Our dealers supply builders of small assembly machines, and they keep asking for a guided air cylinder that moves a gripper or stop plate out and back without letting it turn. Call it 2,000 a year. It needs 80 mm of stroke, 145 N of usable force at 6 bar, equal out and back, and 500 mm/s with 2 kg on the tool face. Fully out, that load may lower the tool face 0.6 mm at most, and play may twist the tool 0.3 degrees at most. Air is filtered but not oiled, up to 10 bar, with a 15 bar proof test, from -20 to +80 °C. Customers must be able to shorten the return end by up to 10 mm with ordinary spanners.

It drops into machines that are already drawn. The body can be 200 mm long, with 100 mm free behind it. Everything except fittings stays within 80 mm wide and 32 mm above the mounting face, and weighs under 1.2 kg. Mounting is by three screws on the centre line, 29 mm apart, the first 42.5 mm from the front: M6 from above or M8 from below. Side brackets use M4 threads on a 139 x 18 mm rectangle that starts 18.5 mm from the front and 3.5 mm up. Tools bolt to a 14.5 mm square centred 12 mm above the mounting face, with M6 threads on one diagonal and 6 mm dowels on the other; a bracket on top uses two M5, 40 mm apart. Air comes through M5 push-in fittings with 4 mm studs, and standard 8 mm T-slot switches must sense the position.

We're a small turning and milling shop with two fitters at the bench, and new tooling has to stay under €15,000. I'd like a works cost of about €70. Dealers reseal these themselves, so it has to come apart and go back together with hand tools.

**Design reasoning**

**Force, sag and the choice of rods**

A fifth of the thrust goes to friction and reserve, so 145 N usable means 145 / 0.8 = 181 N theoretical. At 6 bar that is 302 mm² of piston area, and it has to be the same in both directions.

The obvious layout is one piston between two guide rods. With an 8 mm rod through it, it would need a bore of 21.2 mm, so 25 mm in standard seals. With 4 mm walls the body is then 33 mm high, over the 32 mm limit, and there are three rods to guide or seal. I put a piston on each guide rod instead. Two 16 mm bores with 8 mm rods give 2 × π/4 × (16² - 8²) = 302 mm², which is what I need. Rods of 10 mm would leave 245 mm² and only 118 N usable.

The rods run right through the body. A rod that ended at its piston would push a third harder out than back (201 against 151 mm² per bore). It would also be guided only by the front bush and the piston, about 42 mm apart when fully out. With a bush at each end the supports are 151 mm apart at every position. Fully out, the tool face is 117 mm ahead of the front bush's middle, so 2 kg loads that bush with 9.81 × (117 + 151) / 151 = 17 N per rod. With 42 mm it would be 37 N. The price is that the rods stand out of the rear.

Sag per rod is F a² (L + a) / 3EI = 9.81 × 117² × 268 / (3 × 195,000 × 199) = 0.31 mm. Bush play, taken as 0.04 mm, and the covers' 0.05 mm of play in the bores add 0.115 mm, and the slide's own weight brings it to about 0.45 mm. With 6 mm rods the bending alone would be 0.31 × (8/6)⁴ = 1.0 mm. Stress in the 8 mm rod is 9.81 × 117 / 50 = 23 MPa against a yield of 400 MPa.

The rods are 48 mm apart. If play lifts one tip by 0.115 mm and drops the other by as much, the yoke rolls 0.23 / 48 rad = 0.27 degrees. But bushes as bought can have 0.08 mm of play, and 0.27 × 0.13 / 0.09 is about 0.4 degrees. So the fitters gauge them once pressed in and pair them with rods ground to 7.98, 8.00 or 8.02 mm, which costs bench time. Even the loosest bush then has 0.08 - 0.04 = 0.04 mm of play. The thickest rods wouldn't enter an 8 mm seat, so the yoke's seats are reamed to 8.05 mm.

Ball guides would have less play, but they cost more and need hardened rods. The €70 aim decides for plain wrapped bushes with a PTFE lining, 8 x 10 x 12, on ground 303 stainless. They also suit air without oil. At 17 N on 8 x 12 mm they carry 0.2 MPa.

**The body and its air**

The body has one section along its whole length, with four slots and two bores, so I have it extruded in 6063-T6. A die-casting tool would take most of the tooling money, and milling the slots from solid would add machine time to every unit. Our own work is sawing, drilling, truing and honing the bores, and then anodising comes after. The body is 176 x 72 x 26 mm.

The two underside slots narrow to the standard T-slot, and a ring magnet at each piston works the switches. The two top slots are 8 mm wide at the lips; they take cables, or a switch in a holder. Switch cables lead out rearward along the slots.

One M5 port for each direction sits 33 mm from its end in one side wall. It runs on as a 4.2 mm drilling through the first bore and the web into the second, so one hose feeds both pistons. Each drilling opens into a 17 mm recess around the end cushion. The piston meets the cushion just short of the recess and, squeezing it by 1.5 mm, still doesn't reach the drilling. Its seal touches no drilled edge during assembly. A second M5 port in the underside meets each drilling and comes plugged. At 500 mm/s the air moves through a fitting with a 2.5 mm bore at 302 × 500 / 4.9 mm/s, about 31 m/s.

The thinnest pressure wall is just under 1.5 mm, between recess and slot corner. At 15 bar its hoop stress is about 1.5 × 8.5 / 1.46 = 9 MPa.

**Closing the ends so that a dealer can open them**

Crimped ends can't be resealed, and screwed end plates need thread room around the bores. I use four identical turned covers, each held by a lugless snap ring, with a notch in the bore mouth to pry it out. A cover carries bush, rod seal with wiper, O-ring and cushion. It centres in the same honed bore as the piston, so both bushes of a rod line up without any fitting.

**Stopping 2.3 kg at 500 mm/s**

The slide itself weighs about 0.3 kg, so each stop takes ½ × 2.3 × 0.5² = 0.29 J while up to 302 N still pushes. Outward, the magnet holders meet polyurethane cushions on the front covers. I estimate that the pair gives 1.5 mm at 10 bar. The mean force is then (0.29 + 0.45) J / 1.5 mm, about 0.5 kN. Even if the peak is twice that, a snap ring groove bears about 26 MPa.

On the return, a buffer in the yoke meets an M6 stop screw midway between the rods and at their height, so the stop doesn't twist the yoke. The screw has 10 mm of adjustment and still keeps 9 mm in its thread at the far end. With the screw set out, the buffer works alone and should give about 2.6 mm. Its seat opens to 12 mm so that the screw's head can follow it in. The rear cushions stand 0.5 mm beyond full stroke, where they help the buffer, and they take over if someone turns the screw too far in.

**Rods, pistons and yoke**

Each rod is in two halves, with magnet holder and piston clamped between them by an M5 thread at 2.5 N m. That clamps with roughly 2.5 kN, and the joint opens at a moment of about 3.9 N m. The 2 kg load puts 1.0 N m there.

The yoke is 6061-T6, milled from flat bar, 68 x 28 x 13.8 mm over its raised tool face. It sits against a shoulder on each rod and is held by a slotted nut sunk in its front, so nothing stands in the way of the tool. At 4 N m a nut clamps with about 2.8 kN, which is 150 MPa on the rod shoulder's 18 mm². A waist in the stud stretches and keeps the clamp after settling.

Cushions and buffer are moulded in TPU, and the pistons' wear rings in PA6. All three moulds are plain two-plate tools. Seals, bushes, magnets, snap rings, stop screw, lock nut and plugs are bought.

**Assembly and service**

The fitters build up the rods and covers at the bench. After the port plugs, the rear covers go in, then the rods from the front, then the front covers, with a tapered cap on each stud to protect the rod seals. Stop screw, yoke and nuts follow. The threads have a locker that hand tools can undo. To reseal, a dealer takes off nuts and yoke, pries out the rings and works backwards. Each cover must go back on its own rod and end, as its bush is paired with that rod. All four look alike, so the fitters engrave each with one to four dots, under its snap ring, and the end of its rod with the same. The dots aren't in the model yet. Grease goes in at assembly.

**Check against the brief**

- Stroke 80 mm, as 32 mm in and 48 mm out from the place drawn: met. 145 N usable each way at 6 bar: met only if friction takes no more than 36 of the 181 N; to be tested.
- 500 mm/s with 2 kg, air without oil, -20 to +80 °C: to be tested, above all cushions, grease and magnets.
- Sag at the tool face about 0.45 mm with the load's centre there, 0.55 mm with it 30 mm ahead, and twist 0.27 degrees, fully out: sag met by calculation against 0.6 mm; twist not shown, even with bushes and rods paired. Its 0.3 degrees allow 0.098 mm of play, hardly more than the 0.09 mm taken above for bushes and covers together, so the tolerances of bores, covers, bushes and rods have to be worked out; both plays to be measured.
- 10 bar, 15 bar proof: met by calculation, with 9 MPa in the thinnest wall against a yield of about 170 MPa, and seals rated for 16 bar; every unit is tested for leaks.
- Return end adjustable by 10 mm with spanners: met.
- Body 176 mm, width 72 mm, height 28.5 mm over the yoke, rods 84.5 mm out of the rear at full return: met.
- Room for the yoke's sag in the machines already drawn: missed, unless their plate ends at the body's front.
- Mass about 1.0 kg by estimate: met.
- Mounting, tool, fitting and switch interfaces: met in size; sensing through the wall to be tested. The side ports have only 3.5 mm of wall for their thread, whose hold at the fittings' tightening torque has to be worked out.
- Resealing with hand tools: met, but dealers need a face spanner and the tapered cap.
- €70, €15,000, and 2,000 a year with two fitters: not shown; parts, tools and bench time have to be costed before release. Plain bushes, one extrusion, four equal covers and simple moulds serve them; pairing bushes with rods works against the €70.

Some weak spots stay open, and the buyer must be asked whether the machines can have the latch and guards that they call for. There is no brake, so a vented slide can drift. With the stroke upright it would drop from wherever it is, so there the machine must guard the tool's path, and have a latch that holds the slide at the top while someone reaches in. The gap behind the yoke closes to 11 mm, and the machine has to guard it, and the rods' travel behind the body too. Switches must be set before the unit is bolted down on its underside, and it has to come off again to reset them when the stop is moved. If the buyer can't live with that, the switches need holders in the top slots, or these must become T-slots too. The yoke has only 0.5 mm below it to the mounting plane, and the full load's sag can use up all of that, so the machine's plate must end at the body's front. Do the machines already drawn allow that? If not, the yoke's underside must come up, and the wall left under the tool holes has to be worked out. A total side load of about 80 N at full stroke would start to open the piston joints.

The model that follows still has the low yoke. The buyer's answers on plate, latch, guards and switches must be settled before its release. The data sheet and a leaflet in the box have still to be written, to tell the machine's builder of the latch, all three guards and the 80 N side load.

design.py (build123d, millimetres) builds the pieces and their assembly, and ends with product, the parts list, where each made piece names the folder of its shop programs. Its other words: bodies: what moves as one, the first standing still; joins: how the copies of a body hold; joints: a tree, each at 0 in the pose drawn; after: joints that move first; holds_by: the pair that keeps a setting, or hand, or load; flexible: thin and springy; stops: copies that meet at the end of a range; order: each copy with the way it comes from, and how far; show: about six seconds of the product at work; stands: false if it is held, hung or bolted down; mounted: what a wall, door or bench holds; yearly: how many are made in a year; spec: the ratings, loads, sizes and flows of such a product; drives: what moves each axis; tools: tool points with their payload.

FILE: design.py
"""Twin-piston guided air cylinder with through rods: bore 16, stroke 80, plain guides."""
import math

from build123d import *


# ---- Ratings
BORE = 16
ROD_D = 8
STROKE = 80
WORKING_BAR, HIGHEST_BAR, PROOF_BAR = 6, 10, 15
TOP_SPEED = 500  # mm a second; with the full payload and the 0.3 kg slide, each end stop takes 0.29 J
PAYLOAD_KG = 2
PISTON_AREA = 2 * math.pi / 4 * (BORE**2 - ROD_D**2)  # both bores, the same each way
THRUST_PER_BAR = PISTON_AREA / 10
USEFUL = 0.8  # share of the thrust that a load may take

# ---- Threads and edges
PITCH = {4: 0.7, 5: 0.8, 6: 1, 8: 1.25}  # ISO metric coarse
TAP_DRILL = {4: 3.3, 5: 4.2, 6: 5, 8: 6.8}
SINK_D = {4: 5.3, 5: 5.6, 6: 7, 8: 8.6}  # countersink at a thread's mouth
TAP_LEAD, TAP_CLEAR = 1.5, 1.5  # pitches: a bottoming tap of form E runs on past the full thread, and the drill past the tap
DRILL_POINT = 118
EDGE = 0.3  # broken edges and lead-ins
SHOULDER_EDGE = 0.1  # leaves the rod faces that clamp yoke and piston their full width
SEAL_LEAD = 30  # slope of the cones that seals pass, degrees

# ---- Housing: x from its front face to the rear, z up from its underside
HOUSING_L, HOUSING_W, HOUSING_H = 176, 72, 26
PROFILE_R = 0.5
AXIS_Z = 12.5
ROD_PITCH = 48
ROD_YS = (-ROD_PITCH / 2, ROD_PITCH / 2)
SLOT_PITCH, SLOT_W = 23, 9.6  # two slots in the top and two in the underside; their width at the floor
SLOT_FLOOR = 6  # above and below the rod axes
SLOT_MOUTH, SLOT_LIP, SLOT_SLOPE = 8, 1.2, 1.4  # top slots, for cables or a switch in a holder: width at the lips, heights of the lip and of the slope behind it
T_SLOT_NECK, T_SLOT_W = 5.3, 6.6  # those of the underside narrow to the standard T-slot 8, in which switches of the SME-8 and SMT-8 class clamp
T_SLOT_ROOM, T_SLOT_SLOPE = 4.4, 0.4  # heights of the switch's room and of the slope that it clamps under
MOUTH_D = 17
MOUTH_DEPTH = 7
RING_X, RING_GROOVE_D, RING_GROOVE_W = 1, 17.8, 1.1  # groove for snap ring SB 17
NOTCH_D, NOTCH_UP, NOTCH_DEPTH = 4, 9.5, 2.5  # to pry the snap ring out
MOUNT_FIRST, MOUNT_PITCH, MOUNT_COUNT = 42.5, 29, 3
MOUNT_XS = [MOUNT_FIRST + k * MOUNT_PITCH for k in range(MOUNT_COUNT)]
MOUNT_CBORE_D = 11  # for socket screws ISO 4762 M6
MOUNT_CBORE_DEPTH = 6.8
MOUNT_M, MOUNT_FULL = 8, 14  # the same holes are tapped from below, with this much full thread
MOUNT_THREAD = MOUNT_FULL + TAP_LEAD * PITCH[MOUNT_M]
SIDE_END, SIDE_PITCH = 18.5, 18  # side mounting threads
SIDE_M, SIDE_FULL = 4, 5  # for screws at 2.5 N m, 3.7 kN; the full thread bears 5.9 kN
SIDE_THREAD = SIDE_FULL + TAP_LEAD * PITCH[SIDE_M]
SIDE_DRILL = SIDE_THREAD + TAP_CLEAR * PITCH[SIDE_M]
SIDE_HOLES = [(x, AXIS_Z + up * SIDE_PITCH / 2) for x in (SIDE_END, HOUSING_L - SIDE_END) for up in (-1, 1)]
PORT_M, PORT_END = 5, 33  # air ports in the far side and the underside, for push-in fittings with the 4 mm M5 stud of ISO 16030
FITTING_BORE = 2.5  # the narrowest place in such a fitting
PORT_XS = (PORT_END, HOUSING_L - PORT_END)
RELIEF_D, RELIEF_W = 17, 6  # ports and cross drillings open into a recess of the bore, so that no piston seal touches their edges
PORT_WALL = (HOUSING_W - ROD_PITCH - RELIEF_D) / 2  # the side ports are tapped right through it
UNDER_DRILL = AXIS_Z - 1  # ends in the cross drilling
CROSS_DEPTH = (HOUSING_W + ROD_PITCH - BORE) / 2 + 0.5  # through the far bore and the web into the near bore
PLUG_L, PLUG_SUNK = 4, 0.2  # lies under the face in a side port too, 1.3 clear of the cushion
PLUG_THREAD = PLUG_SUNK + PLUG_L + TAP_LEAD * PITCH[PORT_M]  # underneath, the plug comes tight where the full thread ends
STOP_M = 6
STOP_L = 25
STOP_THREAD, STOP_DRILL = 22, 25
STOP_OUT, STOP_TRAVEL = 10, 10  # face of the head from the housing at full stroke; its adjustment
STOP_AF, STOP_HEAD, LOCK_NUT_T = 10, 4, 3  # ISO 4017 and ISO 4035, M6

# ---- Yoke: x from its front face to the rear, y and z from the middle between the rods
YOKE_T, YOKE_W, YOKE_H = 13.5, 68, 28
YOKE_BELOW = 12  # its underside from the rod axes
YOKE_R = 0.6
PAD_W, PAD_H = 28, 0.3  # raised tool face
PAD_EDGE = 0.2  # what is left of the front chamfer beside the pad
TOOL_PITCH, TOOL_M, VENT_D = 14.5, 6, 3
TOOL_Z = -0.5  # middle of the tool holes, 12 above the housing's underside
TOOL_THREADS = [(s * TOOL_PITCH / 2, TOOL_Z - s * TOOL_PITCH / 2) for s in (-1, 1)]
CENTRING_HOLES = [(s * TOOL_PITCH / 2, TOOL_Z + s * TOOL_PITCH / 2) for s in (-1, 1)]
CENTRING_D, CENTRING_LEAD = 6, 0.5  # H7, for dowel pins ISO 8734 6 x 16
CENTRING_DEPTH = 8  # a pin stands on the floor, half proud
TOP_M, TOP_PITCH = 5, 40
TOP_FULL = 7.8  # full thread
TOP_THREAD = TOP_FULL + TAP_LEAD * PITCH[TOP_M]
TOP_DRILL = TOP_THREAD + TAP_CLEAR * PITCH[TOP_M]
NUT_POCKET_D = 16
HUB_POCKET_D, HUB_POCKET_DEPTH = 9.5, 6.3  # clears the nut's hub
ROD_SEAT_D, ROD_SEAT_DEPTH, STUD_HOLE_D = ROD_D + 0.05, 2.5, 6.1  # the seats let in the thickest rods too
BUFFER_SEAT_D, BUFFER_SEAT_DEPTH = 11, 9.5
BUFFER_ROOM_D, BUFFER_ROOM_DEPTH = 12, 7.5  # the buffer swells in it, and the stop screw's head can follow it in

# ---- Slotted nut: at 4 N m its head clamps 8 mm of yoke with 2.8 kN, 150 MPa on the rod's shoulder; 1.5 kN stays after settling
NUT_M, NUT_D = 6, 15
NUT_T, NUT_HEAD_T, NUT_HUB_D = 6, 3, 9
NUT_SLOTS, NUT_SLOT_W, NUT_SLOT_DEPTH = 4, 2.8, 2.2  # for a face spanner with 2.5 mm pins
NUT_SLOT_R = 0.8  # the cutter rounds the slots' corners

# ---- Cover: z inward from the shoulder that bears on the snap ring
NOSE_D, NOSE_L, NOSE_R = 13, 1.5, 0.8
COLLAR_D = 10.4  # the wiper lip reaches out through it
COVER_L, COVER_D = 28.5, BORE - 0.05  # centres in the cylinder bore
HEAD_D, HEAD_L = MOUTH_D - 0.1, 4.8  # it can be pushed in 0.3 to let the snap ring seat
COVER_BORE = 8.5
GLAND_Z, GLAND_D, GLAND_W = 1, 12, 3.15  # rod seal groove
BUSH_OD, BUSH_L, BUSH_FLOOR = 10, 12, 16.5  # seat H7 for a wrapped bush to ISO 3547
COVER_ORING_ID, COVER_ORING_CORD = 13.5, 1.5
COVER_GROOVE_Z, COVER_GROOVE_D, COVER_GROOVE_W = 22, 13.6, 2
CUSHION_SEAT_D, CUSHION_SEAT_DEPTH = 13.2, 2

# ---- Cushion and stop buffer: polyurethane of 95 Shore A, each with a bead that snaps into a groove at the floor of its seat
BEAD_GROOVE_DEPTH, BEAD_GROOVE_W = 0.5, 1.1
BEAD_PLAY, BEAD_LAND = 0.2, 0.3
BEAD_H = BEAD_GROOVE_W - BEAD_PLAY
MOULD_TAPER = 0.2  # on the diameter, for draft
CUSHION_PROUD, CUSHION_ID = 6.5, 8.8  # the air passes round it; at full load, speed and pressure the pair gives 1.5 mm, 18%
CUSHION_H = CUSHION_SEAT_DEPTH + CUSHION_PROUD
AIRWAYS, AIRWAY_W, AIRWAY_DEPTH = 4, 1.5, 0.5  # let the air under a piston that rests on the cushion
BUFFER_PROUD, BUFFER_EDGE = 1, 0.3  # alone, at full load, speed and pressure, it gives 2.6 mm of its 10.5
BUFFER_H = BUFFER_SEAT_DEPTH + BUFFER_PROUD
BUFFER_CORE_D, BUFFER_CORE_DEPTH = 4, 7.5  # room for the squeezed buffer to swell into

# ---- Piston and magnet holder: z to the rear
PISTON_D, PISTON_L, PISTON_BORE = 15.4, 14.5, 5.5
SEAL_GROOVE_Z, SEAL_GROOVE_D, SEAL_GROOVE_W = 3.5, 10, 2.65
WEAR_GROOVE_Z, WEAR_GROOVE_D, WEAR_GROOVE_W = 9, 14, 3.15
WEAR_OD, WEAR_W, WEAR_GAP = BORE - 0.25, 3, 1.2  # the bushes guide the rod; the ring bears only when the rod is bent by an overload
PISTON_ORING_CORD = 1
INNER_GROOVE_Z, INNER_GROOVE_D, INNER_GROOVE_W = 1.5, 7.1, 1.5
MAGNET_OD, MAGNET_ID, MAGNET_T, MAGNET_R = 12, 6, 3, 0.2
MAGNET_PLAY = 0.2  # for the epoxy, and so that the piston never bears on the magnet
HOLDER_L, HOLDER_POCKET_D = 7, MAGNET_OD + MAGNET_PLAY
HOLDER_FLOOR = HOLDER_L - MAGNET_T - MAGNET_PLAY
PACK_L = HOLDER_L + PISTON_L  # clamped between the rod halves

# ---- Bought seals, bush and snap ring
PISTON_SEAL_W, PISTON_SEAL_WAIST, PISTON_SEAL_BEAD = 2.4, 1.2, 1.2
PISTON_SEAL_OD, PISTON_SEAL_ID = 16.8, 9.8  # free sizes, like those of all seals here
ROD_SEAL_W, ROD_SEAL_LIP, WIPER_L = 3, 0.25, 2.6  # lips stand into rod and groove by ROD_SEAL_LIP
BUSH_LEAD, BUSH_JOINT = 0.6, 0.2
RING_T, RING_B, RING_GAP = 1, 1.75, 3.5

YOKE_GAP = 43
YOKE_X = -YOKE_GAP - YOKE_T
TRAVEL_IN = YOKE_GAP - BUFFER_PROUD - STOP_OUT
TRAVEL_OUT = STROKE - TRAVEL_IN
COVER_X = RING_X + RING_T
PACK_X = COVER_X + COVER_L + CUSHION_PROUD + TRAVEL_OUT
NUT_TURNS, FLAT_TURNS = (53, 22), (0, -45)  # where the threads come tight, near rod and far rod
FRONT_FLAT_TURNS = (90, 90)
LOCK_NUT_TURN = 30
RING_TURN = 35  # the pry notch lies just behind one end of each snap ring
WEAR_TURNS = (90, -90)  # the gaps lie beside the line of the load

# ---- Rods: cold-drawn bar with a yield of 400 MPa, z to the rear
ROD_GROUND_D = ROD_D - 0.02  # f7; for looser bushes the rods are ground 0.02 or 0.04 thicker
STUD_L = YOKE_T - ROD_SEAT_DEPTH
STUD_CHAMFER = 0.6
WAIST_D, WAIST_L, WAIST_R = 4.6, 4.5, 0.6  # the stud stretches here, and so keeps its clamp
FRONT_ROD_L = PACK_X - YOKE_X - STUD_L  # between its shoulders
SHANK_D, PILOT_L = PISTON_BORE - 0.02, 2.5  # f7; centres holder, piston and rear rod
JOINT_M, JOINT_L, JOINT_CHAMFER = 5, 9.5, 0.5  # stud for the rear rod
JOINT_THREAD = JOINT_L - 1.5 * PITCH[JOINT_M]
FRONT_ROD_END = STUD_L + FRONT_ROD_L + PACK_L + PILOT_L + JOINT_L
REAR_ROD_L = 122  # its inner end is clamped on the piston
SOCKET_PILOT, SOCKET_THREAD, SOCKET_DRILL = 5, 14, 16
FLATS_AF, FLATS_L, TIP_LEAD = 7, 3, 0.4  # at full stroke the rear flats stay 1.9 outside the wipers
FRONT_FLATS_L, RUN_OUT_R = 4, 3  # to hold the front rod by; their ends run out in arcs that the rod seal slides over
FRONT_FLATS_Z = YOKE_T + 3.6  # their middle, just behind the yoke


def cone_length(step):
    """Length of a seal lead-in that changes the radius by step."""
    return step / math.tan(math.radians(SEAL_LEAD))


def point_length(d):
    """Length of a twist drill's point."""
    return d / 2 / math.tan(math.radians(DRILL_POINT / 2))


def half_section(*corners):
    """A face to revolve about z, from (diameter, z) corners."""
    with BuildSketch(Plane.XZ) as half:
        with BuildLine():
            Polyline(*[(d / 2, z) for d, z in corners], close=True)
        make_face()
    return half.sketch


def groove(inner_d, outer_d, z, width):
    return half_section((inner_d, z), (outer_d, z), (outer_d, z + width), (inner_d, z + width))


def bead(seat_d):
    """Corners of a bead on z = 0: its ramp, its land and its square back."""
    body_d = seat_d - BEAD_PLAY
    bead_d = body_d + 2 * BEAD_GROOVE_DEPTH
    return (body_d, 0), (bead_d, BEAD_H - BEAD_LAND), (bead_d, BEAD_H), (body_d, BEAD_H)


def tapped_hole(m, thread, drill):
    """The room of a countersunk, drilled and tapped hole that runs from z = 0 downward."""
    core = TAP_DRILL[m]
    with BuildPart(mode=Mode.PRIVATE) as hole:
        revolve(half_section((0, 0), (SINK_D[m], 0), (m, (m - SINK_D[m]) / 2), (m, -thread), (core, -thread), (core, -drill), (0, -drill - point_length(core))), Axis.Z)
    return hole.part


def housing_section():
    """The extruded outline with its four slots, in y and z."""
    lip, room = HOUSING_H - SLOT_LIP, AXIS_Z - SLOT_FLOOR - T_SLOT_ROOM
    top = [(SLOT_MOUTH / 2, HOUSING_H), (SLOT_MOUTH / 2, lip), (SLOT_W / 2, lip - SLOT_SLOPE), (SLOT_W / 2, AXIS_Z + SLOT_FLOOR)]
    under = [(T_SLOT_NECK / 2, 0), (T_SLOT_NECK / 2, room - T_SLOT_SLOPE), (T_SLOT_W / 2, room), (SLOT_W / 2, AXIS_Z - SLOT_FLOOR)]
    with BuildSketch(Plane.YZ) as section:
        Rectangle(HOUSING_W, HOUSING_H, align=(Align.CENTER, Align.MIN))
        for flank, up in ((top, 1), (under, -1)):
            with GridLocations(SLOT_PITCH, 0, 2, 1):
                Polygon(*[(-up * y, z) for y, z in flank], *[(up * y, z) for y, z in flank[::-1]], align=None, mode=Mode.SUBTRACT)
        fillet(section.vertices(), PROFILE_R)
    return section.sketch


def bore_mouth():
    """The room at one end of a bore, z inward: lead-in, snap ring groove, the cone that the cover stops on, and the recess at the port."""
    with BuildPart(mode=Mode.PRIVATE) as mouth:
        cone_end = MOUTH_DEPTH + cone_length((MOUTH_D - BORE) / 2)
        revolve(half_section((0, 0), (MOUTH_D + 2 * EDGE, 0), (MOUTH_D, EDGE), (MOUTH_D, MOUTH_DEPTH), (BORE, cone_end), (0, cone_end)), Axis.Z)
        revolve(groove(BORE, RING_GROOVE_D, RING_X, RING_GROOVE_W), Axis.Z)
        start, end, ramp = PORT_END - RELIEF_W / 2, PORT_END + RELIEF_W / 2, cone_length((RELIEF_D - BORE) / 2)
        revolve(half_section((0, cone_end), (BORE, cone_end), (BORE, start - ramp), (RELIEF_D, start), (RELIEF_D, end), (BORE, end + ramp), (0, end + ramp)), Axis.Z)
        with Locations((NOTCH_UP, 0)):
            Cylinder(NOTCH_D / 2, NOTCH_DEPTH, align=(Align.CENTER, Align.CENTER, Align.MIN))
    return mouth.part


def make_housing():
    mouth, side_hole = bore_mouth(), tapped_hole(SIDE_M, SIDE_THREAD, SIDE_DRILL)
    stop_hole = tapped_hole(STOP_M, STOP_THREAD, STOP_DRILL)
    mount_hole = tapped_hole(MOUNT_M, MOUNT_THREAD, HOUSING_H)
    side_port = tapped_hole(PORT_M, PORT_WALL + 1, CROSS_DEPTH)
    under_port = tapped_hole(PORT_M, PLUG_THREAD, UNDER_DRILL)
    with BuildPart() as housing:
        # Extruded profile with broken end edges
        extrude(housing_section(), HOUSING_L)
        chamfer(housing.faces().filter_by(Axis.X).edges(), EDGE)
        # Cylinder bores, honed to Ra 0.4 as anodised, and a cover seat at each of their ends
        with BuildSketch(Plane.YZ):
            with Locations(*[(y, AXIS_Z) for y in ROD_YS]):
                Circle(BORE / 2)
        extrude(amount=HOUSING_L, mode=Mode.SUBTRACT)
        with Locations(*[Plane((x, y, AXIS_Z), (0, 0, 1), (inward, 0, 0)) for x, inward in ((0, 1), (HOUSING_L, -1)) for y in ROD_YS]):
            add(mouth, mode=Mode.SUBTRACT)
        # Stop screw thread
        with Locations(Plane((0, 0, AXIS_Z), z_dir=(-1, 0, 0))):
            add(stop_hole, mode=Mode.SUBTRACT)
        # Mounting holes in the web
        with Locations(*[Plane((x, 0, 0), z_dir=(0, 0, -1)) for x in MOUNT_XS]):
            add(mount_hole, mode=Mode.SUBTRACT)
        with Locations(*[(x, 0, HOUSING_H) for x in MOUNT_XS]):
            CounterSinkHole(MOUNT_CBORE_D / 2, MOUNT_CBORE_D / 2 + EDGE, MOUNT_CBORE_DEPTH, 90)
        # Side mounting threads
        with Locations(*[Plane((x, side * HOUSING_W / 2, z), z_dir=(0, side, 0)) for x, z in SIDE_HOLES for side in (-1, 1)]):
            add(side_hole, mode=Mode.SUBTRACT)
        # Each side port runs on as the cross drilling, which a plugged port meets from below
        with Locations(*[Plane((x, HOUSING_W / 2, AXIS_Z), z_dir=(0, 1, 0)) for x in PORT_XS]):
            add(side_port, mode=Mode.SUBTRACT)
        with Locations(*[Plane((x, 0, 0), z_dir=(0, 0, -1)) for x in PORT_XS]):
            add(under_port, mode=Mode.SUBTRACT)
    return housing.part


def yoke_section():
    with BuildSketch(Plane.YZ) as section:
        with Locations((0, YOKE_H / 2 - YOKE_BELOW)):
            RectangleRounded(YOKE_W, YOKE_H, YOKE_R)
    return section.sketch


def make_yoke():
    tool_hole, top_hole = tapped_hole(TOOL_M, YOKE_T + 1, YOKE_T + 2), tapped_hole(TOP_M, TOP_THREAD, TOP_DRILL)
    front, back = Plane.YZ.reverse(), Plane.YZ.offset(YOKE_T)
    with BuildPart() as yoke:
        # Plate with broken edges; the pad is what the relief on either side leaves
        extrude(yoke_section().moved(Location((-PAD_H, 0, 0))), YOKE_T + PAD_H)
        chamfer(yoke.faces().sort_by(Axis.X)[-1].edges(), EDGE)
        chamfer(yoke.faces().sort_by(Axis.X)[0].edges(), PAD_H + PAD_EDGE)
        with BuildSketch(Plane.YZ):
            Rectangle(2 * YOKE_W, 2 * YOKE_H)
            Rectangle(PAD_W, 2 * YOKE_H, mode=Mode.SUBTRACT)
        extrude(amount=-PAD_H, mode=Mode.SUBTRACT)
        # Rod seats behind, nut pockets in front
        with Locations(back), Locations(*[(y, 0) for y in ROD_YS]):
            CounterSinkHole(ROD_SEAT_D / 2, ROD_SEAT_D / 2 + EDGE, ROD_SEAT_DEPTH, 90)
            Hole(STUD_HOLE_D / 2)
        with Locations(front), Locations(*[(y, 0) for y in ROD_YS]):
            Hole(HUB_POCKET_D / 2, HUB_POCKET_DEPTH)
            Hole(NUT_POCKET_D / 2, NUT_HEAD_T)
        chamfer(yoke.edges(Select.LAST).filter_by(GeomType.CIRCLE).group_by(Axis.X)[0], EDGE)
        # Buffer seat in line with the stop screw, with the groove for the bead
        with Locations(back):
            CounterSinkHole(BUFFER_ROOM_D / 2, BUFFER_ROOM_D / 2 + EDGE, BUFFER_ROOM_DEPTH, 90)
            Hole(BUFFER_SEAT_D / 2, BUFFER_SEAT_DEPTH)
            with Locations((0, 0, -BUFFER_SEAT_DEPTH)):
                Cylinder(BUFFER_SEAT_D / 2 + BEAD_GROOVE_DEPTH, BEAD_GROOVE_W, align=(Align.CENTER, Align.CENTER, Align.MIN), mode=Mode.SUBTRACT)
        # Small holes vent the seats of buffer and dowel pins, and let a punch push these out
        with Locations(back), Locations((0, TOOL_Z), *CENTRING_HOLES):
            Hole(VENT_D / 2)
        # Tool face: two threads and two centring holes H7
        with Locations(*[Plane((-PAD_H, y, z), z_dir=front.z_dir) for y, z in TOOL_THREADS]):
            add(tool_hole, mode=Mode.SUBTRACT)
        with Locations(*[Plane((-PAD_H, y, z), z_dir=front.z_dir) for y, z in CENTRING_HOLES]):
            CounterSinkHole(CENTRING_D / 2, CENTRING_D / 2 + CENTRING_LEAD, CENTRING_DEPTH, 90)
        # Top threads
        with Locations((YOKE_T / 2, 0, YOKE_H - YOKE_BELOW)), GridLocations(0, TOP_PITCH, 1, 2):
            add(top_hole, mode=Mode.SUBTRACT)
    return yoke.part


def make_front_rod():
    """Waisted yoke stud, ground running length with spanner flats, shank for holder and piston, and the stud for the rear rod."""
    shoulder, shank_end = STUD_L + FRONT_ROD_L, FRONT_ROD_END - JOINT_L
    with BuildPart() as rod:
        revolve(half_section(
            (0, 0), (NUT_M - 2 * STUD_CHAMFER, 0), (NUT_M, STUD_CHAMFER),
            (NUT_M, STUD_L - WAIST_L), (WAIST_D, STUD_L - WAIST_L + cone_length((NUT_M - WAIST_D) / 2)), (WAIST_D, STUD_L),
            (ROD_GROUND_D - 2 * SHOULDER_EDGE, STUD_L), (ROD_GROUND_D, STUD_L + SHOULDER_EDGE), (ROD_GROUND_D, shoulder - SHOULDER_EDGE), (ROD_GROUND_D - 2 * SHOULDER_EDGE, shoulder),
            (SHANK_D, shoulder), (SHANK_D, shank_end - cone_length((SHANK_D - JOINT_M) / 2)), (JOINT_M, shank_end),
            (JOINT_M, FRONT_ROD_END - JOINT_CHAMFER), (JOINT_M - 2 * JOINT_CHAMFER, FRONT_ROD_END), (0, FRONT_ROD_END)), Axis.Z)
        fillet(rod.edges().filter_by(GeomType.CIRCLE).filter_by_position(Axis.Z, STUD_L - WAIST_R, STUD_L + WAIST_R).sort_by(SortBy.RADIUS)[0], WAIST_R)
        with BuildSketch(Plane.YZ):
            with Locations((0, FRONT_FLATS_Z)), GridLocations(FLATS_AF + 2 * RUN_OUT_R, 0, 2, 1):
                SlotCenterToCenter(FRONT_FLATS_L, 2 * RUN_OUT_R, rotation=90)
        extrude(amount=ROD_D, both=True, mode=Mode.SUBTRACT)
    return rod.part


def make_rear_rod():
    """A piloted, tapped socket at z = 0; a seal lead-in and spanner flats at the tip."""
    socket = tapped_hole(JOINT_M, SOCKET_THREAD, SOCKET_DRILL)
    with BuildPart() as rod:
        revolve(half_section(
            (0, 0), (ROD_GROUND_D - 2 * SHOULDER_EDGE, 0), (ROD_GROUND_D, SHOULDER_EDGE),
            (ROD_GROUND_D, REAR_ROD_L - cone_length(TIP_LEAD)), (ROD_GROUND_D - 2 * TIP_LEAD, REAR_ROD_L), (0, REAR_ROD_L)), Axis.Z)
        with Locations(Plane.YX):
            add(socket, mode=Mode.SUBTRACT)
            CounterSinkHole(PISTON_BORE / 2, PISTON_BORE / 2 + EDGE, SOCKET_PILOT, 90)
        with BuildSketch(Plane.XY.offset(REAR_ROD_L)):
            Circle(ROD_D)
            Rectangle(2 * ROD_D, FLATS_AF, mode=Mode.SUBTRACT)
        extrude(amount=-FLATS_L, mode=Mode.SUBTRACT)
    return rod.part


def make_slotted_nut():
    """A flat head that bears on the yoke, and a hub that gives the thread its length."""
    sink = (SINK_D[NUT_M] - NUT_M) / 2
    with BuildPart() as nut:
        revolve(half_section(
            (SINK_D[NUT_M], 0), (NUT_D - 2 * EDGE, 0), (NUT_D, EDGE), (NUT_D, NUT_HEAD_T - EDGE), (NUT_D - 2 * EDGE, NUT_HEAD_T),
            (NUT_HUB_D, NUT_HEAD_T), (NUT_HUB_D, NUT_T - EDGE), (NUT_HUB_D - 2 * EDGE, NUT_T),
            (SINK_D[NUT_M], NUT_T), (NUT_M, NUT_T - sink), (NUT_M, sink)), Axis.Z)
        with BuildSketch():
            with PolarLocations(NUT_D / 2, NUT_SLOTS):
                RectangleRounded(2 * NUT_SLOT_DEPTH, NUT_SLOT_W, NUT_SLOT_R)
        extrude(amount=NUT_HEAD_T, mode=Mode.SUBTRACT)
    return nut.part


def make_cover():
    """Closes one end of a bore, and carries rod seal, guide bush and cushion."""
    seat_z = COVER_L - CUSHION_SEAT_DEPTH
    with BuildPart() as cover:
        revolve(half_section(
            (COLLAR_D, -NOSE_L), (NOSE_D, -NOSE_L), (NOSE_D, 0), (HEAD_D, 0), (HEAD_D, HEAD_L),
            (COVER_D, HEAD_L + cone_length((HEAD_D - COVER_D) / 2)), (COVER_D, COVER_L - EDGE), (COVER_D - 2 * EDGE, COVER_L),
            (CUSHION_SEAT_D + 2 * EDGE, COVER_L), (CUSHION_SEAT_D, COVER_L - EDGE), (CUSHION_SEAT_D, seat_z), (COVER_BORE, seat_z),
            (COVER_BORE, BUSH_FLOOR), (BUSH_OD, BUSH_FLOOR), (BUSH_OD, GLAND_Z + GLAND_W + cone_length((COLLAR_D - BUSH_OD) / 2)),
            (COLLAR_D, GLAND_Z + GLAND_W)), Axis.Z)
        fillet(cover.edges().filter_by(GeomType.CIRCLE).group_by(Axis.Z)[0].sort_by(SortBy.RADIUS)[-1], NOSE_R)
        # Grooves for rod seal, O-ring and cushion
        revolve(groove(BUSH_OD, GLAND_D, GLAND_Z, GLAND_W), Axis.Z, mode=Mode.SUBTRACT)
        revolve(groove(COVER_GROOVE_D, BORE, COVER_GROOVE_Z, COVER_GROOVE_W), Axis.Z, mode=Mode.SUBTRACT)
        revolve(groove(BUSH_OD, CUSHION_SEAT_D + 2 * BEAD_GROOVE_DEPTH, seat_z, BEAD_GROOVE_W), Axis.Z, mode=Mode.SUBTRACT)
    return cover.part


def make_cushion():
    """An elastic end stop, with a bead that snaps into the cover."""
    body_d = CUSHION_SEAT_D - BEAD_PLAY
    with BuildPart() as cushion:
        revolve(half_section((CUSHION_ID, 0), *bead(CUSHION_SEAT_D), (body_d - MOULD_TAPER, CUSHION_H), (CUSHION_ID - MOULD_TAPER, CUSHION_H)), Axis.Z)
        with BuildSketch(Plane.XY.offset(CUSHION_H)):
            with PolarLocations((body_d + CUSHION_ID) / 4, AIRWAYS, start_angle=180 / AIRWAYS):
                Rectangle(body_d - CUSHION_ID, AIRWAY_W)
        extrude(amount=-AIRWAY_DEPTH, mode=Mode.SUBTRACT)
    return cushion.part


def make_stop_buffer():
    """Snaps into the back of the yoke, and meets the head of the stop screw."""
    nose_d = BUFFER_SEAT_D - BEAD_PLAY - MOULD_TAPER
    with BuildPart() as buffer:
        revolve(half_section((0, 0), *bead(BUFFER_SEAT_D), (nose_d, BUFFER_H - BUFFER_EDGE), (nose_d - 2 * BUFFER_EDGE, BUFFER_H), (0, BUFFER_H)), Axis.Z)
        Cone(BUFFER_CORE_D / 2, (BUFFER_CORE_D - MOULD_TAPER) / 2, BUFFER_CORE_DEPTH, align=(Align.CENTER, Align.CENTER, Align.MIN), mode=Mode.SUBTRACT)
    return buffer.part


def make_piston():
    """Its grooves take the seal, the wear ring and the O-ring on the shank."""
    with BuildPart() as piston:
        revolve(groove(PISTON_BORE, PISTON_D, 0, PISTON_L), Axis.Z)
        chamfer(piston.edges().filter_by(GeomType.CIRCLE), EDGE)
        revolve(groove(SEAL_GROOVE_D, BORE, SEAL_GROOVE_Z, SEAL_GROOVE_W), Axis.Z, mode=Mode.SUBTRACT)
        revolve(groove(WEAR_GROOVE_D, BORE, WEAR_GROOVE_Z, WEAR_GROOVE_W), Axis.Z, mode=Mode.SUBTRACT)
        revolve(groove(0, INNER_GROOVE_D, INNER_GROOVE_Z, INNER_GROOVE_W), Axis.Z, mode=Mode.SUBTRACT)
    return piston.part


def make_magnet_holder():
    """Its face meets the front cushion, its pocket holds the magnet, and its rim bears on the piston."""
    with BuildPart() as holder:
        revolve(half_section(
            (PISTON_BORE + 2 * EDGE, 0), (PISTON_D - 2 * EDGE, 0), (PISTON_D, EDGE), (PISTON_D, HOLDER_L), (HOLDER_POCKET_D + 2 * EDGE, HOLDER_L),
            (HOLDER_POCKET_D, HOLDER_L - EDGE), (HOLDER_POCKET_D, HOLDER_FLOOR), (PISTON_BORE, HOLDER_FLOOR), (PISTON_BORE, EDGE)), Axis.Z)
    return holder.part


def split_ring(outer_d, inner_d, gap):
    """An open ring whose gap looks along -x."""
    with BuildSketch() as ring:
        Circle(outer_d / 2)
        Circle(inner_d / 2, mode=Mode.SUBTRACT)
        Rectangle(outer_d, gap, align=(Align.MAX, Align.CENTER), mode=Mode.SUBTRACT)
    return ring.sketch


def make_wear_ring():
    with BuildPart() as ring:
        extrude(split_ring(WEAR_OD, WEAR_GROOVE_D, WEAR_GAP), WEAR_W)
    return ring.part


# ---- Bought parts
def make_snap_ring():
    with BuildPart() as ring:
        extrude(split_ring(RING_GROOVE_D, RING_GROOVE_D - 2 * RING_B, RING_GAP), RING_T)
    return ring.part


def make_guide_bush():
    lead = 2 * BUSH_LEAD * math.tan(math.radians(20))
    with BuildPart() as bush:
        revolve(half_section(
            (ROD_D + lead, 0), (BUSH_OD - lead, 0), (BUSH_OD, BUSH_LEAD), (BUSH_OD, BUSH_L - BUSH_LEAD),
            (BUSH_OD - lead, BUSH_L), (ROD_D + lead, BUSH_L), (ROD_D, BUSH_L - lead / 2), (ROD_D, lead / 2)), Axis.Z)
        Box(BUSH_JOINT, BUSH_OD, BUSH_L, align=(Align.CENTER, Align.MAX, Align.MIN), mode=Mode.SUBTRACT)
    return bush.part


def make_rod_seal():
    """A U-cup, open toward the pressure at +z, with a wiper lip that reaches out through the cover's collar."""
    inner, outer, mid = ROD_D - 2 * ROD_SEAL_LIP, GLAND_D + 2 * ROD_SEAL_LIP, (ROD_D + GLAND_D) / 2
    heel_d, lip_z, root_z = ROD_D + 2 * ROD_SEAL_LIP, ROD_SEAL_W - 2 * ROD_SEAL_LIP, ROD_SEAL_W / 2
    lip_t = (outer - inner) / 3
    with BuildPart() as seal:
        revolve(half_section(
            (ROD_D - ROD_SEAL_LIP, -WIPER_L), (ROD_D + lip_t / 2, -WIPER_L), (COLLAR_D, -WIPER_L / 2), (COLLAR_D, 0), (GLAND_D, 0), (GLAND_D, root_z),
            (outer, lip_z), (GLAND_D, ROD_SEAL_W), (outer - lip_t, ROD_SEAL_W), (mid, root_z), (inner + lip_t, ROD_SEAL_W), (ROD_D, ROD_SEAL_W),
            (inner, lip_z), (heel_d, root_z / 2), (heel_d, -WIPER_L / 2)), Axis.Z)
    return seal.part


def make_piston_seal():
    """Two rounded sealing beads joined by a springy waist."""
    middle, depth = (PISTON_SEAL_OD + PISTON_SEAL_ID) / 4, (PISTON_SEAL_OD - PISTON_SEAL_ID) / 2
    with BuildPart() as seal:
        with BuildSketch(Plane.XZ):
            with Locations((middle, 0)):
                Rectangle(depth - PISTON_SEAL_BEAD, PISTON_SEAL_WAIST)
                with GridLocations(depth - PISTON_SEAL_BEAD, 0, 2, 1):
                    Ellipse(PISTON_SEAL_BEAD / 2, PISTON_SEAL_W / 2)
        revolve(axis=Axis.Z)
    return seal.part


def make_o_ring(bore, cord):
    with BuildPart() as ring:
        Torus((bore + cord) / 2, cord / 2)
    return ring.part


def make_ring_magnet():
    with BuildPart() as magnet:
        revolve(groove(MAGNET_ID, MAGNET_OD, 0, MAGNET_T), Axis.Z)
        fillet(magnet.edges().filter_by(GeomType.CIRCLE), MAGNET_R)
    return magnet.part


def chamfered_hexagon(height):
    """A hexagon for M6 that stands on z = 0, its corners turned off at 30 degrees."""
    corners = STOP_AF / math.cos(math.radians(30))
    drop = (corners - STOP_AF) / 2 * math.tan(math.radians(30))
    with BuildPart(mode=Mode.PRIVATE) as hexagon:
        with BuildSketch():
            RegularPolygon(STOP_AF / 2, 6, major_radius=False, rotation=90)
        extrude(amount=height)
        revolve(half_section((0, 0), (STOP_AF, 0), (corners, drop), (corners, height - drop), (STOP_AF, height), (0, height)), Axis.Z, mode=Mode.INTERSECT)
    return hexagon.part


def make_stop_screw():
    head = chamfered_hexagon(STOP_HEAD)
    with BuildPart() as screw:
        Cylinder(STOP_M / 2, STOP_L, align=(Align.CENTER, Align.CENTER, Align.MAX))
        chamfer(screw.edges().sort_by(Axis.Z)[0], STUD_CHAMFER)
        add(head)
    return screw.part


def make_lock_nut():
    blank = chamfered_hexagon(LOCK_NUT_T)
    with BuildPart() as nut:
        add(blank)
        Hole(STOP_M / 2)
    return nut.part


def make_port_plug():
    with BuildPart() as plug:
        Cylinder(PORT_M / 2, PLUG_L, align=(Align.CENTER, Align.CENTER, Align.MAX))
        chamfer(plug.edges().sort_by(Axis.Z)[0], STUD_CHAMFER)
        with BuildSketch():
            RegularPolygon(PORT_M / 4, 6, major_radius=False)
        extrude(amount=-PLUG_L * 0.4, mode=Mode.SUBTRACT)
    return plug.part


# ---- Places
def rearward(x, y=0, turn=0):
    """At the height of the rods, the piece's z to the rear."""
    return Location((x, y, AXIS_Z), (0, 90, turn))


def forward(x, y=0, turn=0):
    return Location((x, y, AXIS_Z), (0, -90, turn))


def on_rods(x, turns=(0, 0)):
    """Near rod, then far rod."""
    return [rearward(x, y, turn) for y, turn in zip(ROD_YS, turns)]


def in_covers(z, turn=0):
    """The two front covers, then the two rear ones; z inward from a cover's shoulder."""
    return on_rods(COVER_X + z, (turn, turn)) + [forward(HOUSING_L - COVER_X - z, y, turn + 180) for y in ROD_YS]


PISTON_X = PACK_X + HOLDER_L

if __name__ == "__main__":
    housing, yoke, stop_buffer = make_housing(), make_yoke(), make_stop_buffer()
    front_rod, rear_rod, slotted_nut = make_front_rod(), make_rear_rod(), make_slotted_nut()
    piston, magnet_holder, ring_magnet = make_piston(), make_magnet_holder(), make_ring_magnet()
    piston_seal, wear_ring, piston_o_ring = make_piston_seal(), make_wear_ring(), make_o_ring(PISTON_BORE, PISTON_ORING_CORD)
    cover, guide_bush, rod_seal, cushion = make_cover(), make_guide_bush(), make_rod_seal(), make_cushion()
    cover_o_ring, snap_ring = make_o_ring(COVER_ORING_ID, COVER_ORING_CORD), make_snap_ring()
    stop_screw, lock_nut, port_plug = make_stop_screw(), make_lock_nut(), make_port_plug()
    assembly = Compound(children=[
        Location((0, 0, 0)) * housing,  # Housing-1
        *[place * cover for place in in_covers(0)],  # Cover
        *[place * guide_bush for place in in_covers(BUSH_FLOOR - BUSH_L)],  # Guide bush
        *[place * rod_seal for place in in_covers(GLAND_Z)],  # Rod seal
        *[place * cover_o_ring for place in in_covers(COVER_GROOVE_Z + COVER_GROOVE_W / 2)],  # Cover O-ring
        *[place * cushion for place in in_covers(COVER_L - CUSHION_SEAT_DEPTH)],  # Cushion
        *[place * snap_ring for place in in_covers(-RING_T, RING_TURN)],  # Snap ring
        *[Location((x, 0, PLUG_SUNK), (180, 0, 0)) * port_plug for x in PORT_XS],  # Port plug
        forward(STOP_HEAD - STOP_OUT) * stop_screw,  # Stop screw-1
        forward(0, turn=LOCK_NUT_TURN) * lock_nut,  # Lock nut-1
        Location((YOKE_X, 0, AXIS_Z)) * yoke,  # Yoke-1
        rearward(-YOKE_GAP - BUFFER_SEAT_DEPTH) * stop_buffer,  # Stop buffer-1
        *[place * slotted_nut for place in on_rods(YOKE_X, NUT_TURNS)],  # Slotted nut
        *[place * front_rod for place in on_rods(YOKE_X, FRONT_FLAT_TURNS)],  # Front rod
        *[place * magnet_holder for place in on_rods(PACK_X)],  # Magnet holder
        *[place * ring_magnet for place in on_rods(PACK_X + HOLDER_FLOOR)],  # Ring magnet
        *[place * piston for place in on_rods(PISTON_X)],  # Piston
        *[place * piston_o_ring for place in on_rods(PISTON_X + INNER_GROOVE_Z + INNER_GROOVE_W / 2)],  # Piston O-ring
        *[place * piston_seal for place in on_rods(PISTON_X + SEAL_GROOVE_Z + SEAL_GROOVE_W / 2)],  # Piston seal
        *[place * wear_ring for place in on_rods(PISTON_X + WEAR_GROOVE_Z + (WEAR_GROOVE_W - WEAR_W) / 2, WEAR_TURNS)],  # Wear ring
        *[place * rear_rod for place in on_rods(PACK_X + PACK_L, FLAT_TURNS)],  # Rear rod
    ])


# ---- Product
FRONT, REAR, BELOW = [-1, 0, 0], [1, 0, 0], [0, 0, -1]
RODS, PORTS, COVERS = (1, 2), (1, 2), (1, 2, 3, 4)
ON_EACH_ROD = ("Slotted nut", "Front rod", "Magnet holder", "Ring magnet", "Piston", "Piston O-ring", "Piston seal", "Wear ring", "Rear rod")
STOP_TURNED = 360 * STOP_TRAVEL / PITCH[STOP_M]
TOOL_POINT = [YOKE_X - PAD_H, 0, AXIS_Z + TOOL_Z]


def thread(male, m, start, end):
    return {"male": male, "d": m, "pitch": PITCH[m], "from": [0, 0, start], "to": [0, 0, end]}


def put(copy, way, travel):
    return {"put": [copy], "from": way, "travel": travel}


def cover_group(n):
    outer, inner = (FRONT, REAR) if n <= 2 else (REAR, FRONT)
    return {"group": f"cover {n}", "steps": [
        {"put": [f"Cover-{n}"]}, put(f"Guide bush-{n}", outer, 25), put(f"Rod seal-{n}", outer, 10),
        put(f"Cover O-ring-{n}", inner, 10), put(f"Cushion-{n}", inner, 6)]}


def rod_groups(n):
    return [
        {"group": f"piston {n}", "steps": [
            {"put": [f"Piston-{n}"]}, put(f"Piston O-ring-{n}", FRONT, 10), put(f"Piston seal-{n}", FRONT, 12), put(f"Wear ring-{n}", REAR, 10)]},
        {"group": f"holder {n}", "steps": [{"put": [f"Magnet holder-{n}"]}, put(f"Ring magnet-{n}", REAR, 8)]},
        {"group": f"rod {n}", "steps": [
            {"put": [f"Front rod-{n}"]}, put(f"@holder {n}", REAR, 40), put(f"@piston {n}", REAR, 35), put(f"Rear rod-{n}", REAR, 15)]}]


product = {
    "name": "Twin-piston guided air cylinder with through rods, 16 x 80",
    "yearly": 2000,
    "pieces": {
        "Housing": {"folder": "housing", "material": "aluminium 6063-T6", "finish": "anodised aluminium",
                    "threads": [{"male": False, "d": STOP_M, "pitch": PITCH[STOP_M], "from": [0, 0, AXIS_Z], "to": [STOP_THREAD, 0, AXIS_Z]}]},
        "Yoke": {"folder": "yoke", "material": "aluminium 6061-T6", "finish": "anodised aluminium"},
        "Front rod": {"folder": "front_rod", "material": "stainless steel 303", "finish": "polished stainless steel",
                      "threads": [thread(True, NUT_M, 0, STUD_L - WAIST_L), thread(True, JOINT_M, FRONT_ROD_END, FRONT_ROD_END - JOINT_THREAD)]},
        "Rear rod": {"folder": "rear_rod", "material": "stainless steel 303", "finish": "polished stainless steel",
                     "threads": [thread(False, JOINT_M, SOCKET_PILOT, SOCKET_THREAD)]},
        "Slotted nut": {"folder": "slotted_nut", "material": "free-cutting steel 11SMnPb30", "finish": "zinc steel", "threads": [thread(False, NUT_M, 0, NUT_T)]},
        "Piston": {"folder": "piston", "material": "aluminium 6061-T6", "finish": "aluminium"},
        "Magnet holder": {"folder": "magnet_holder", "material": "aluminium 6061-T6", "finish": "aluminium"},
        "Cover": {"folder": "cover", "material": "aluminium 6061-T6", "finish": "black anodised"},
        "Wear ring": {"folder": "wear_ring", "material": "PA6", "finish": "white plastic", "flexible": True},
        "Cushion": {"folder": "cushion", "material": "TPU", "finish": "#d9b44a plastic"},
        "Stop buffer": {"folder": "stop_buffer", "material": "TPU", "finish": "black plastic"},
        "Guide bush": {"bought": "wrapped composite bush 8 x 10 x 12", "material": "mild steel strip with sintered bronze and PTFE lining", "finish": "tin-plated steel", "grams": 2.5},
        "Rod seal": {"bought": "pneumatic rod seal with wiper lip 8 x 12 x 3, NBR, 16 bar", "material": "rubber NBR", "finish": "black rubber", "grams": 0.3},
        "Piston seal": {"bought": "pneumatic double-acting piston seal 16 x 10 x 2.4, NBR, 16 bar", "material": "rubber NBR", "finish": "black rubber", "grams": 0.3},
        "Cover O-ring": {"bought": f"ORING {COVER_ORING_ID}x{COVER_ORING_CORD}", "material": "rubber NBR", "finish": "black rubber"},
        "Piston O-ring": {"bought": f"ORING {PISTON_BORE}x{PISTON_ORING_CORD}", "material": "rubber NBR", "finish": "black rubber"},
        "Snap ring": {"bought": "bore snap ring SB 17 x 1, lugless circlip, groove 17.8 x 1.1", "material": "spring steel", "finish": "blackened spring steel", "grams": 0.6, "flexible": True},
        "Ring magnet": {"bought": "ring magnet 12 x 6 x 3, magnetised along, neodymium", "material": "neodymium magnet", "finish": "nickel", "grams": 1.9},
        "Stop screw": {"bought": f"ISO4017 M{STOP_M}x{STOP_L}", "finish": "zinc steel"},
        "Lock nut": {"bought": f"ISO4035 M{STOP_M}", "finish": "zinc steel"},
        "Port plug": {"bought": f"ISO4026 M{PORT_M}x{PLUG_L}", "finish": "zinc steel"},
    },
    "bodies": {
        "housing": ["Housing-1"],
        "slide": ["Yoke-1", "Stop buffer-1", *[f"{name}-{n}" for name in ON_EACH_ROD for n in RODS]],
        "stop screw": ["Stop screw-1"],
        "lock nut": ["Lock nut-1"],
    },
    "joins": [
        *[[f"Guide bush-{n}", f"Cover-{n}", "press"] for n in COVERS],
        *[[f"Cushion-{n}", f"Cover-{n}", "snap"] for n in COVERS],
        *[[f"Snap ring-{n}", "Housing-1", "snap"] for n in COVERS],
        *[[f"Wear ring-{n}", f"Piston-{n}", "snap"] for n in RODS],
        ["Stop buffer-1", "Yoke-1", "snap"],
        *[[f"Ring magnet-{n}", f"Magnet holder-{n}", "glue"] for n in RODS],
        *[[f"Rear rod-{n}", f"Front rod-{n}", "glue"] for n in RODS],
        *[[f"Slotted nut-{n}", f"Front rod-{n}", "glue"] for n in RODS],
        *[[f"Port plug-{n}", "Housing-1", "glue"] for n in PORTS],
    ],
    "joints": [
        {"name": "stroke", "type": "slide", "on": "housing", "moves": "slide", "at": [0, 0, AXIS_Z], "axis": FRONT, "range": [-TRAVEL_IN, TRAVEL_OUT]},
        # The range is the rated adjustment, which leaves 9 mm in the thread; like any screw, this one also turns further in and right out
        {"name": "stop setting", "type": "screw", "on": "housing", "moves": "stop screw", "at": [0, 0, AXIS_Z], "axis": FRONT, "pitch": PITCH[STOP_M],
         "range": [0, STOP_TURNED], "holds_by": ["Lock nut-1", "Housing-1"]},
        {"name": "stop lock", "type": "screw", "on": "stop screw", "moves": "lock nut", "at": [0, 0, AXIS_Z], "axis": FRONT, "pitch": PITCH[STOP_M],
         "range": [-STOP_TURNED, 360 * (STOP_OUT - STOP_HEAD - LOCK_NUT_T) / PITCH[STOP_M]], "after": {"stop setting": STOP_TURNED}},
    ],
    # The rear cushions stand 0.5 beyond the full stroke, and end the return if the stop screw is turned further in or taken out
    "stops": [
        *[{"joint": "stroke", "at": TRAVEL_OUT, "between": [f"Magnet holder-{n}", f"Cushion-{n}"]} for n in RODS],
        {"joint": "stroke", "at": -TRAVEL_IN, "between": ["Stop buffer-1", "Stop screw-1"]},
    ],
    # Supply: compressed air at 1 to 10 bar from an outside 5/2 valve; the rear port drives the yoke out, the front port draws it back.
    # There is no electric rail: the magnets work proximity switches that the user slides into the T-slots from their ends, and clamps.
    # The machine that it is built into guards the gap behind the yoke, and stops it by venting the supply.
    # Both pistons drive, though one is named; the forces are their theoretical sum, of which the seals take about a tenth
    "drives": [{"joint": "stroke", "by": ["Housing-1", "Piston-1"], "rated": round(WORKING_BAR * THRUST_PER_BAR), "peak": round(HIGHEST_BAR * THRUST_PER_BAR),
                "speed": TOP_SPEED, "brake": False}],
    "tools": [{"on": "Yoke-1", "at": TOOL_POINT, "payload_kg": PAYLOAD_KG}],
    # The washed bores, the rods, and all seals and bushes get lithium soap grease as they go in; it lasts their life, so the air needs no oil
    "order": [
        *[cover_group(n) for n in COVERS],
        *[group for n in RODS for group in rod_groups(n)],
        {"group": "stop", "steps": [{"put": ["Stop screw-1"]}, put("Lock nut-1", REAR, STOP_L)]},
        {"group": "yoke", "steps": [{"put": ["Yoke-1"]}, put("Stop buffer-1", REAR, 15)]},
        {"put": ["Housing-1"]},
        *[put(f"Port plug-{n}", BELOW, 10) for n in PORTS],
        *[step for n in (3, 4) for step in (put(f"@cover {n}", REAR, 45), put(f"Snap ring-{n}", REAR, 8))],
        *[put(f"@rod {n}", FRONT, 240) for n in RODS],
        # A tapered cap on each stud leads the rod seal over thread and shoulder, and comes off again
        *[step for n in (1, 2) for step in (put(f"@cover {n}", FRONT, 100), put(f"Snap ring-{n}", FRONT, 65))],
        put("@stop", FRONT, STOP_L),
        put("@yoke", FRONT, 20),
        *[put(f"Slotted nut-{n}", FRONT, 10) for n in RODS],
    ],
    "show": [
        {"move": {"stroke": TRAVEL_OUT}, "seconds": 0.7},
        {"move": {"stroke": -TRAVEL_IN}, "seconds": 1},
        {"move": {"stroke": TRAVEL_OUT}, "seconds": 1},
        {"move": {"stop lock": 180}, "seconds": 0.2},
        {"move": {"stop setting": STOP_TURNED}, "seconds": 0.9},
        {"move": {"stop lock": -STOP_TURNED}, "seconds": 0.7},
        {"move": {"stroke": STOP_TRAVEL - TRAVEL_IN}, "seconds": 0.9},
        {"move": {"stroke": TRAVEL_OUT}, "seconds": 0.9},
    ],
    "stands": False,
    "mounted": ["Housing-1"],
    "spec": {
        "grams": 1000,
        "size": [PACK_X + PACK_L + REAR_ROD_L - TOOL_POINT[0], HOUSING_W, AXIS_Z - YOKE_BELOW + YOKE_H],
        "mates": [["Housing-1", f"M{PORT_M}"], ["Housing-1", f"M{SIDE_M}"], ["Housing-1", f"M{MOUNT_M}"], ["Yoke-1", f"M{TOOL_M}"], ["Yoke-1", f"M{TOP_M}"]],
        "work": [{"drive": "stroke", "by": "fluid", "out": "stroke", "travel": STROKE, "newtons": round(USEFUL * WORKING_BAR * THRUST_PER_BAR), "rated": round(WORKING_BAR * THRUST_PER_BAR)}],
        "loads": [
            {"in": "Housing-1", "bar": PROOF_BAR},
            {"joint": "stroke", "newtons": round(HIGHEST_BAR * THRUST_PER_BAR)},
            {"on": "Yoke-1", "newtons": round(9.81 * PAYLOAD_KG), "way": BELOW, "at": TOOL_POINT},
        ],
        # From each side port through the far bore and the web to the chamber of the near bore
        "flows": [{"of": "air", "bar": HIGHEST_BAR, "bore": FITTING_BORE, "in": [x, HOUSING_W / 2 - 1, AXIS_Z], "out": [x + inward * CUSHION_PROUD, ROD_YS[0] - (BORE + ROD_D) / 4, AXIS_Z]}
                  for x, inward in zip(PORT_XS, (1, -1))],
    },
}
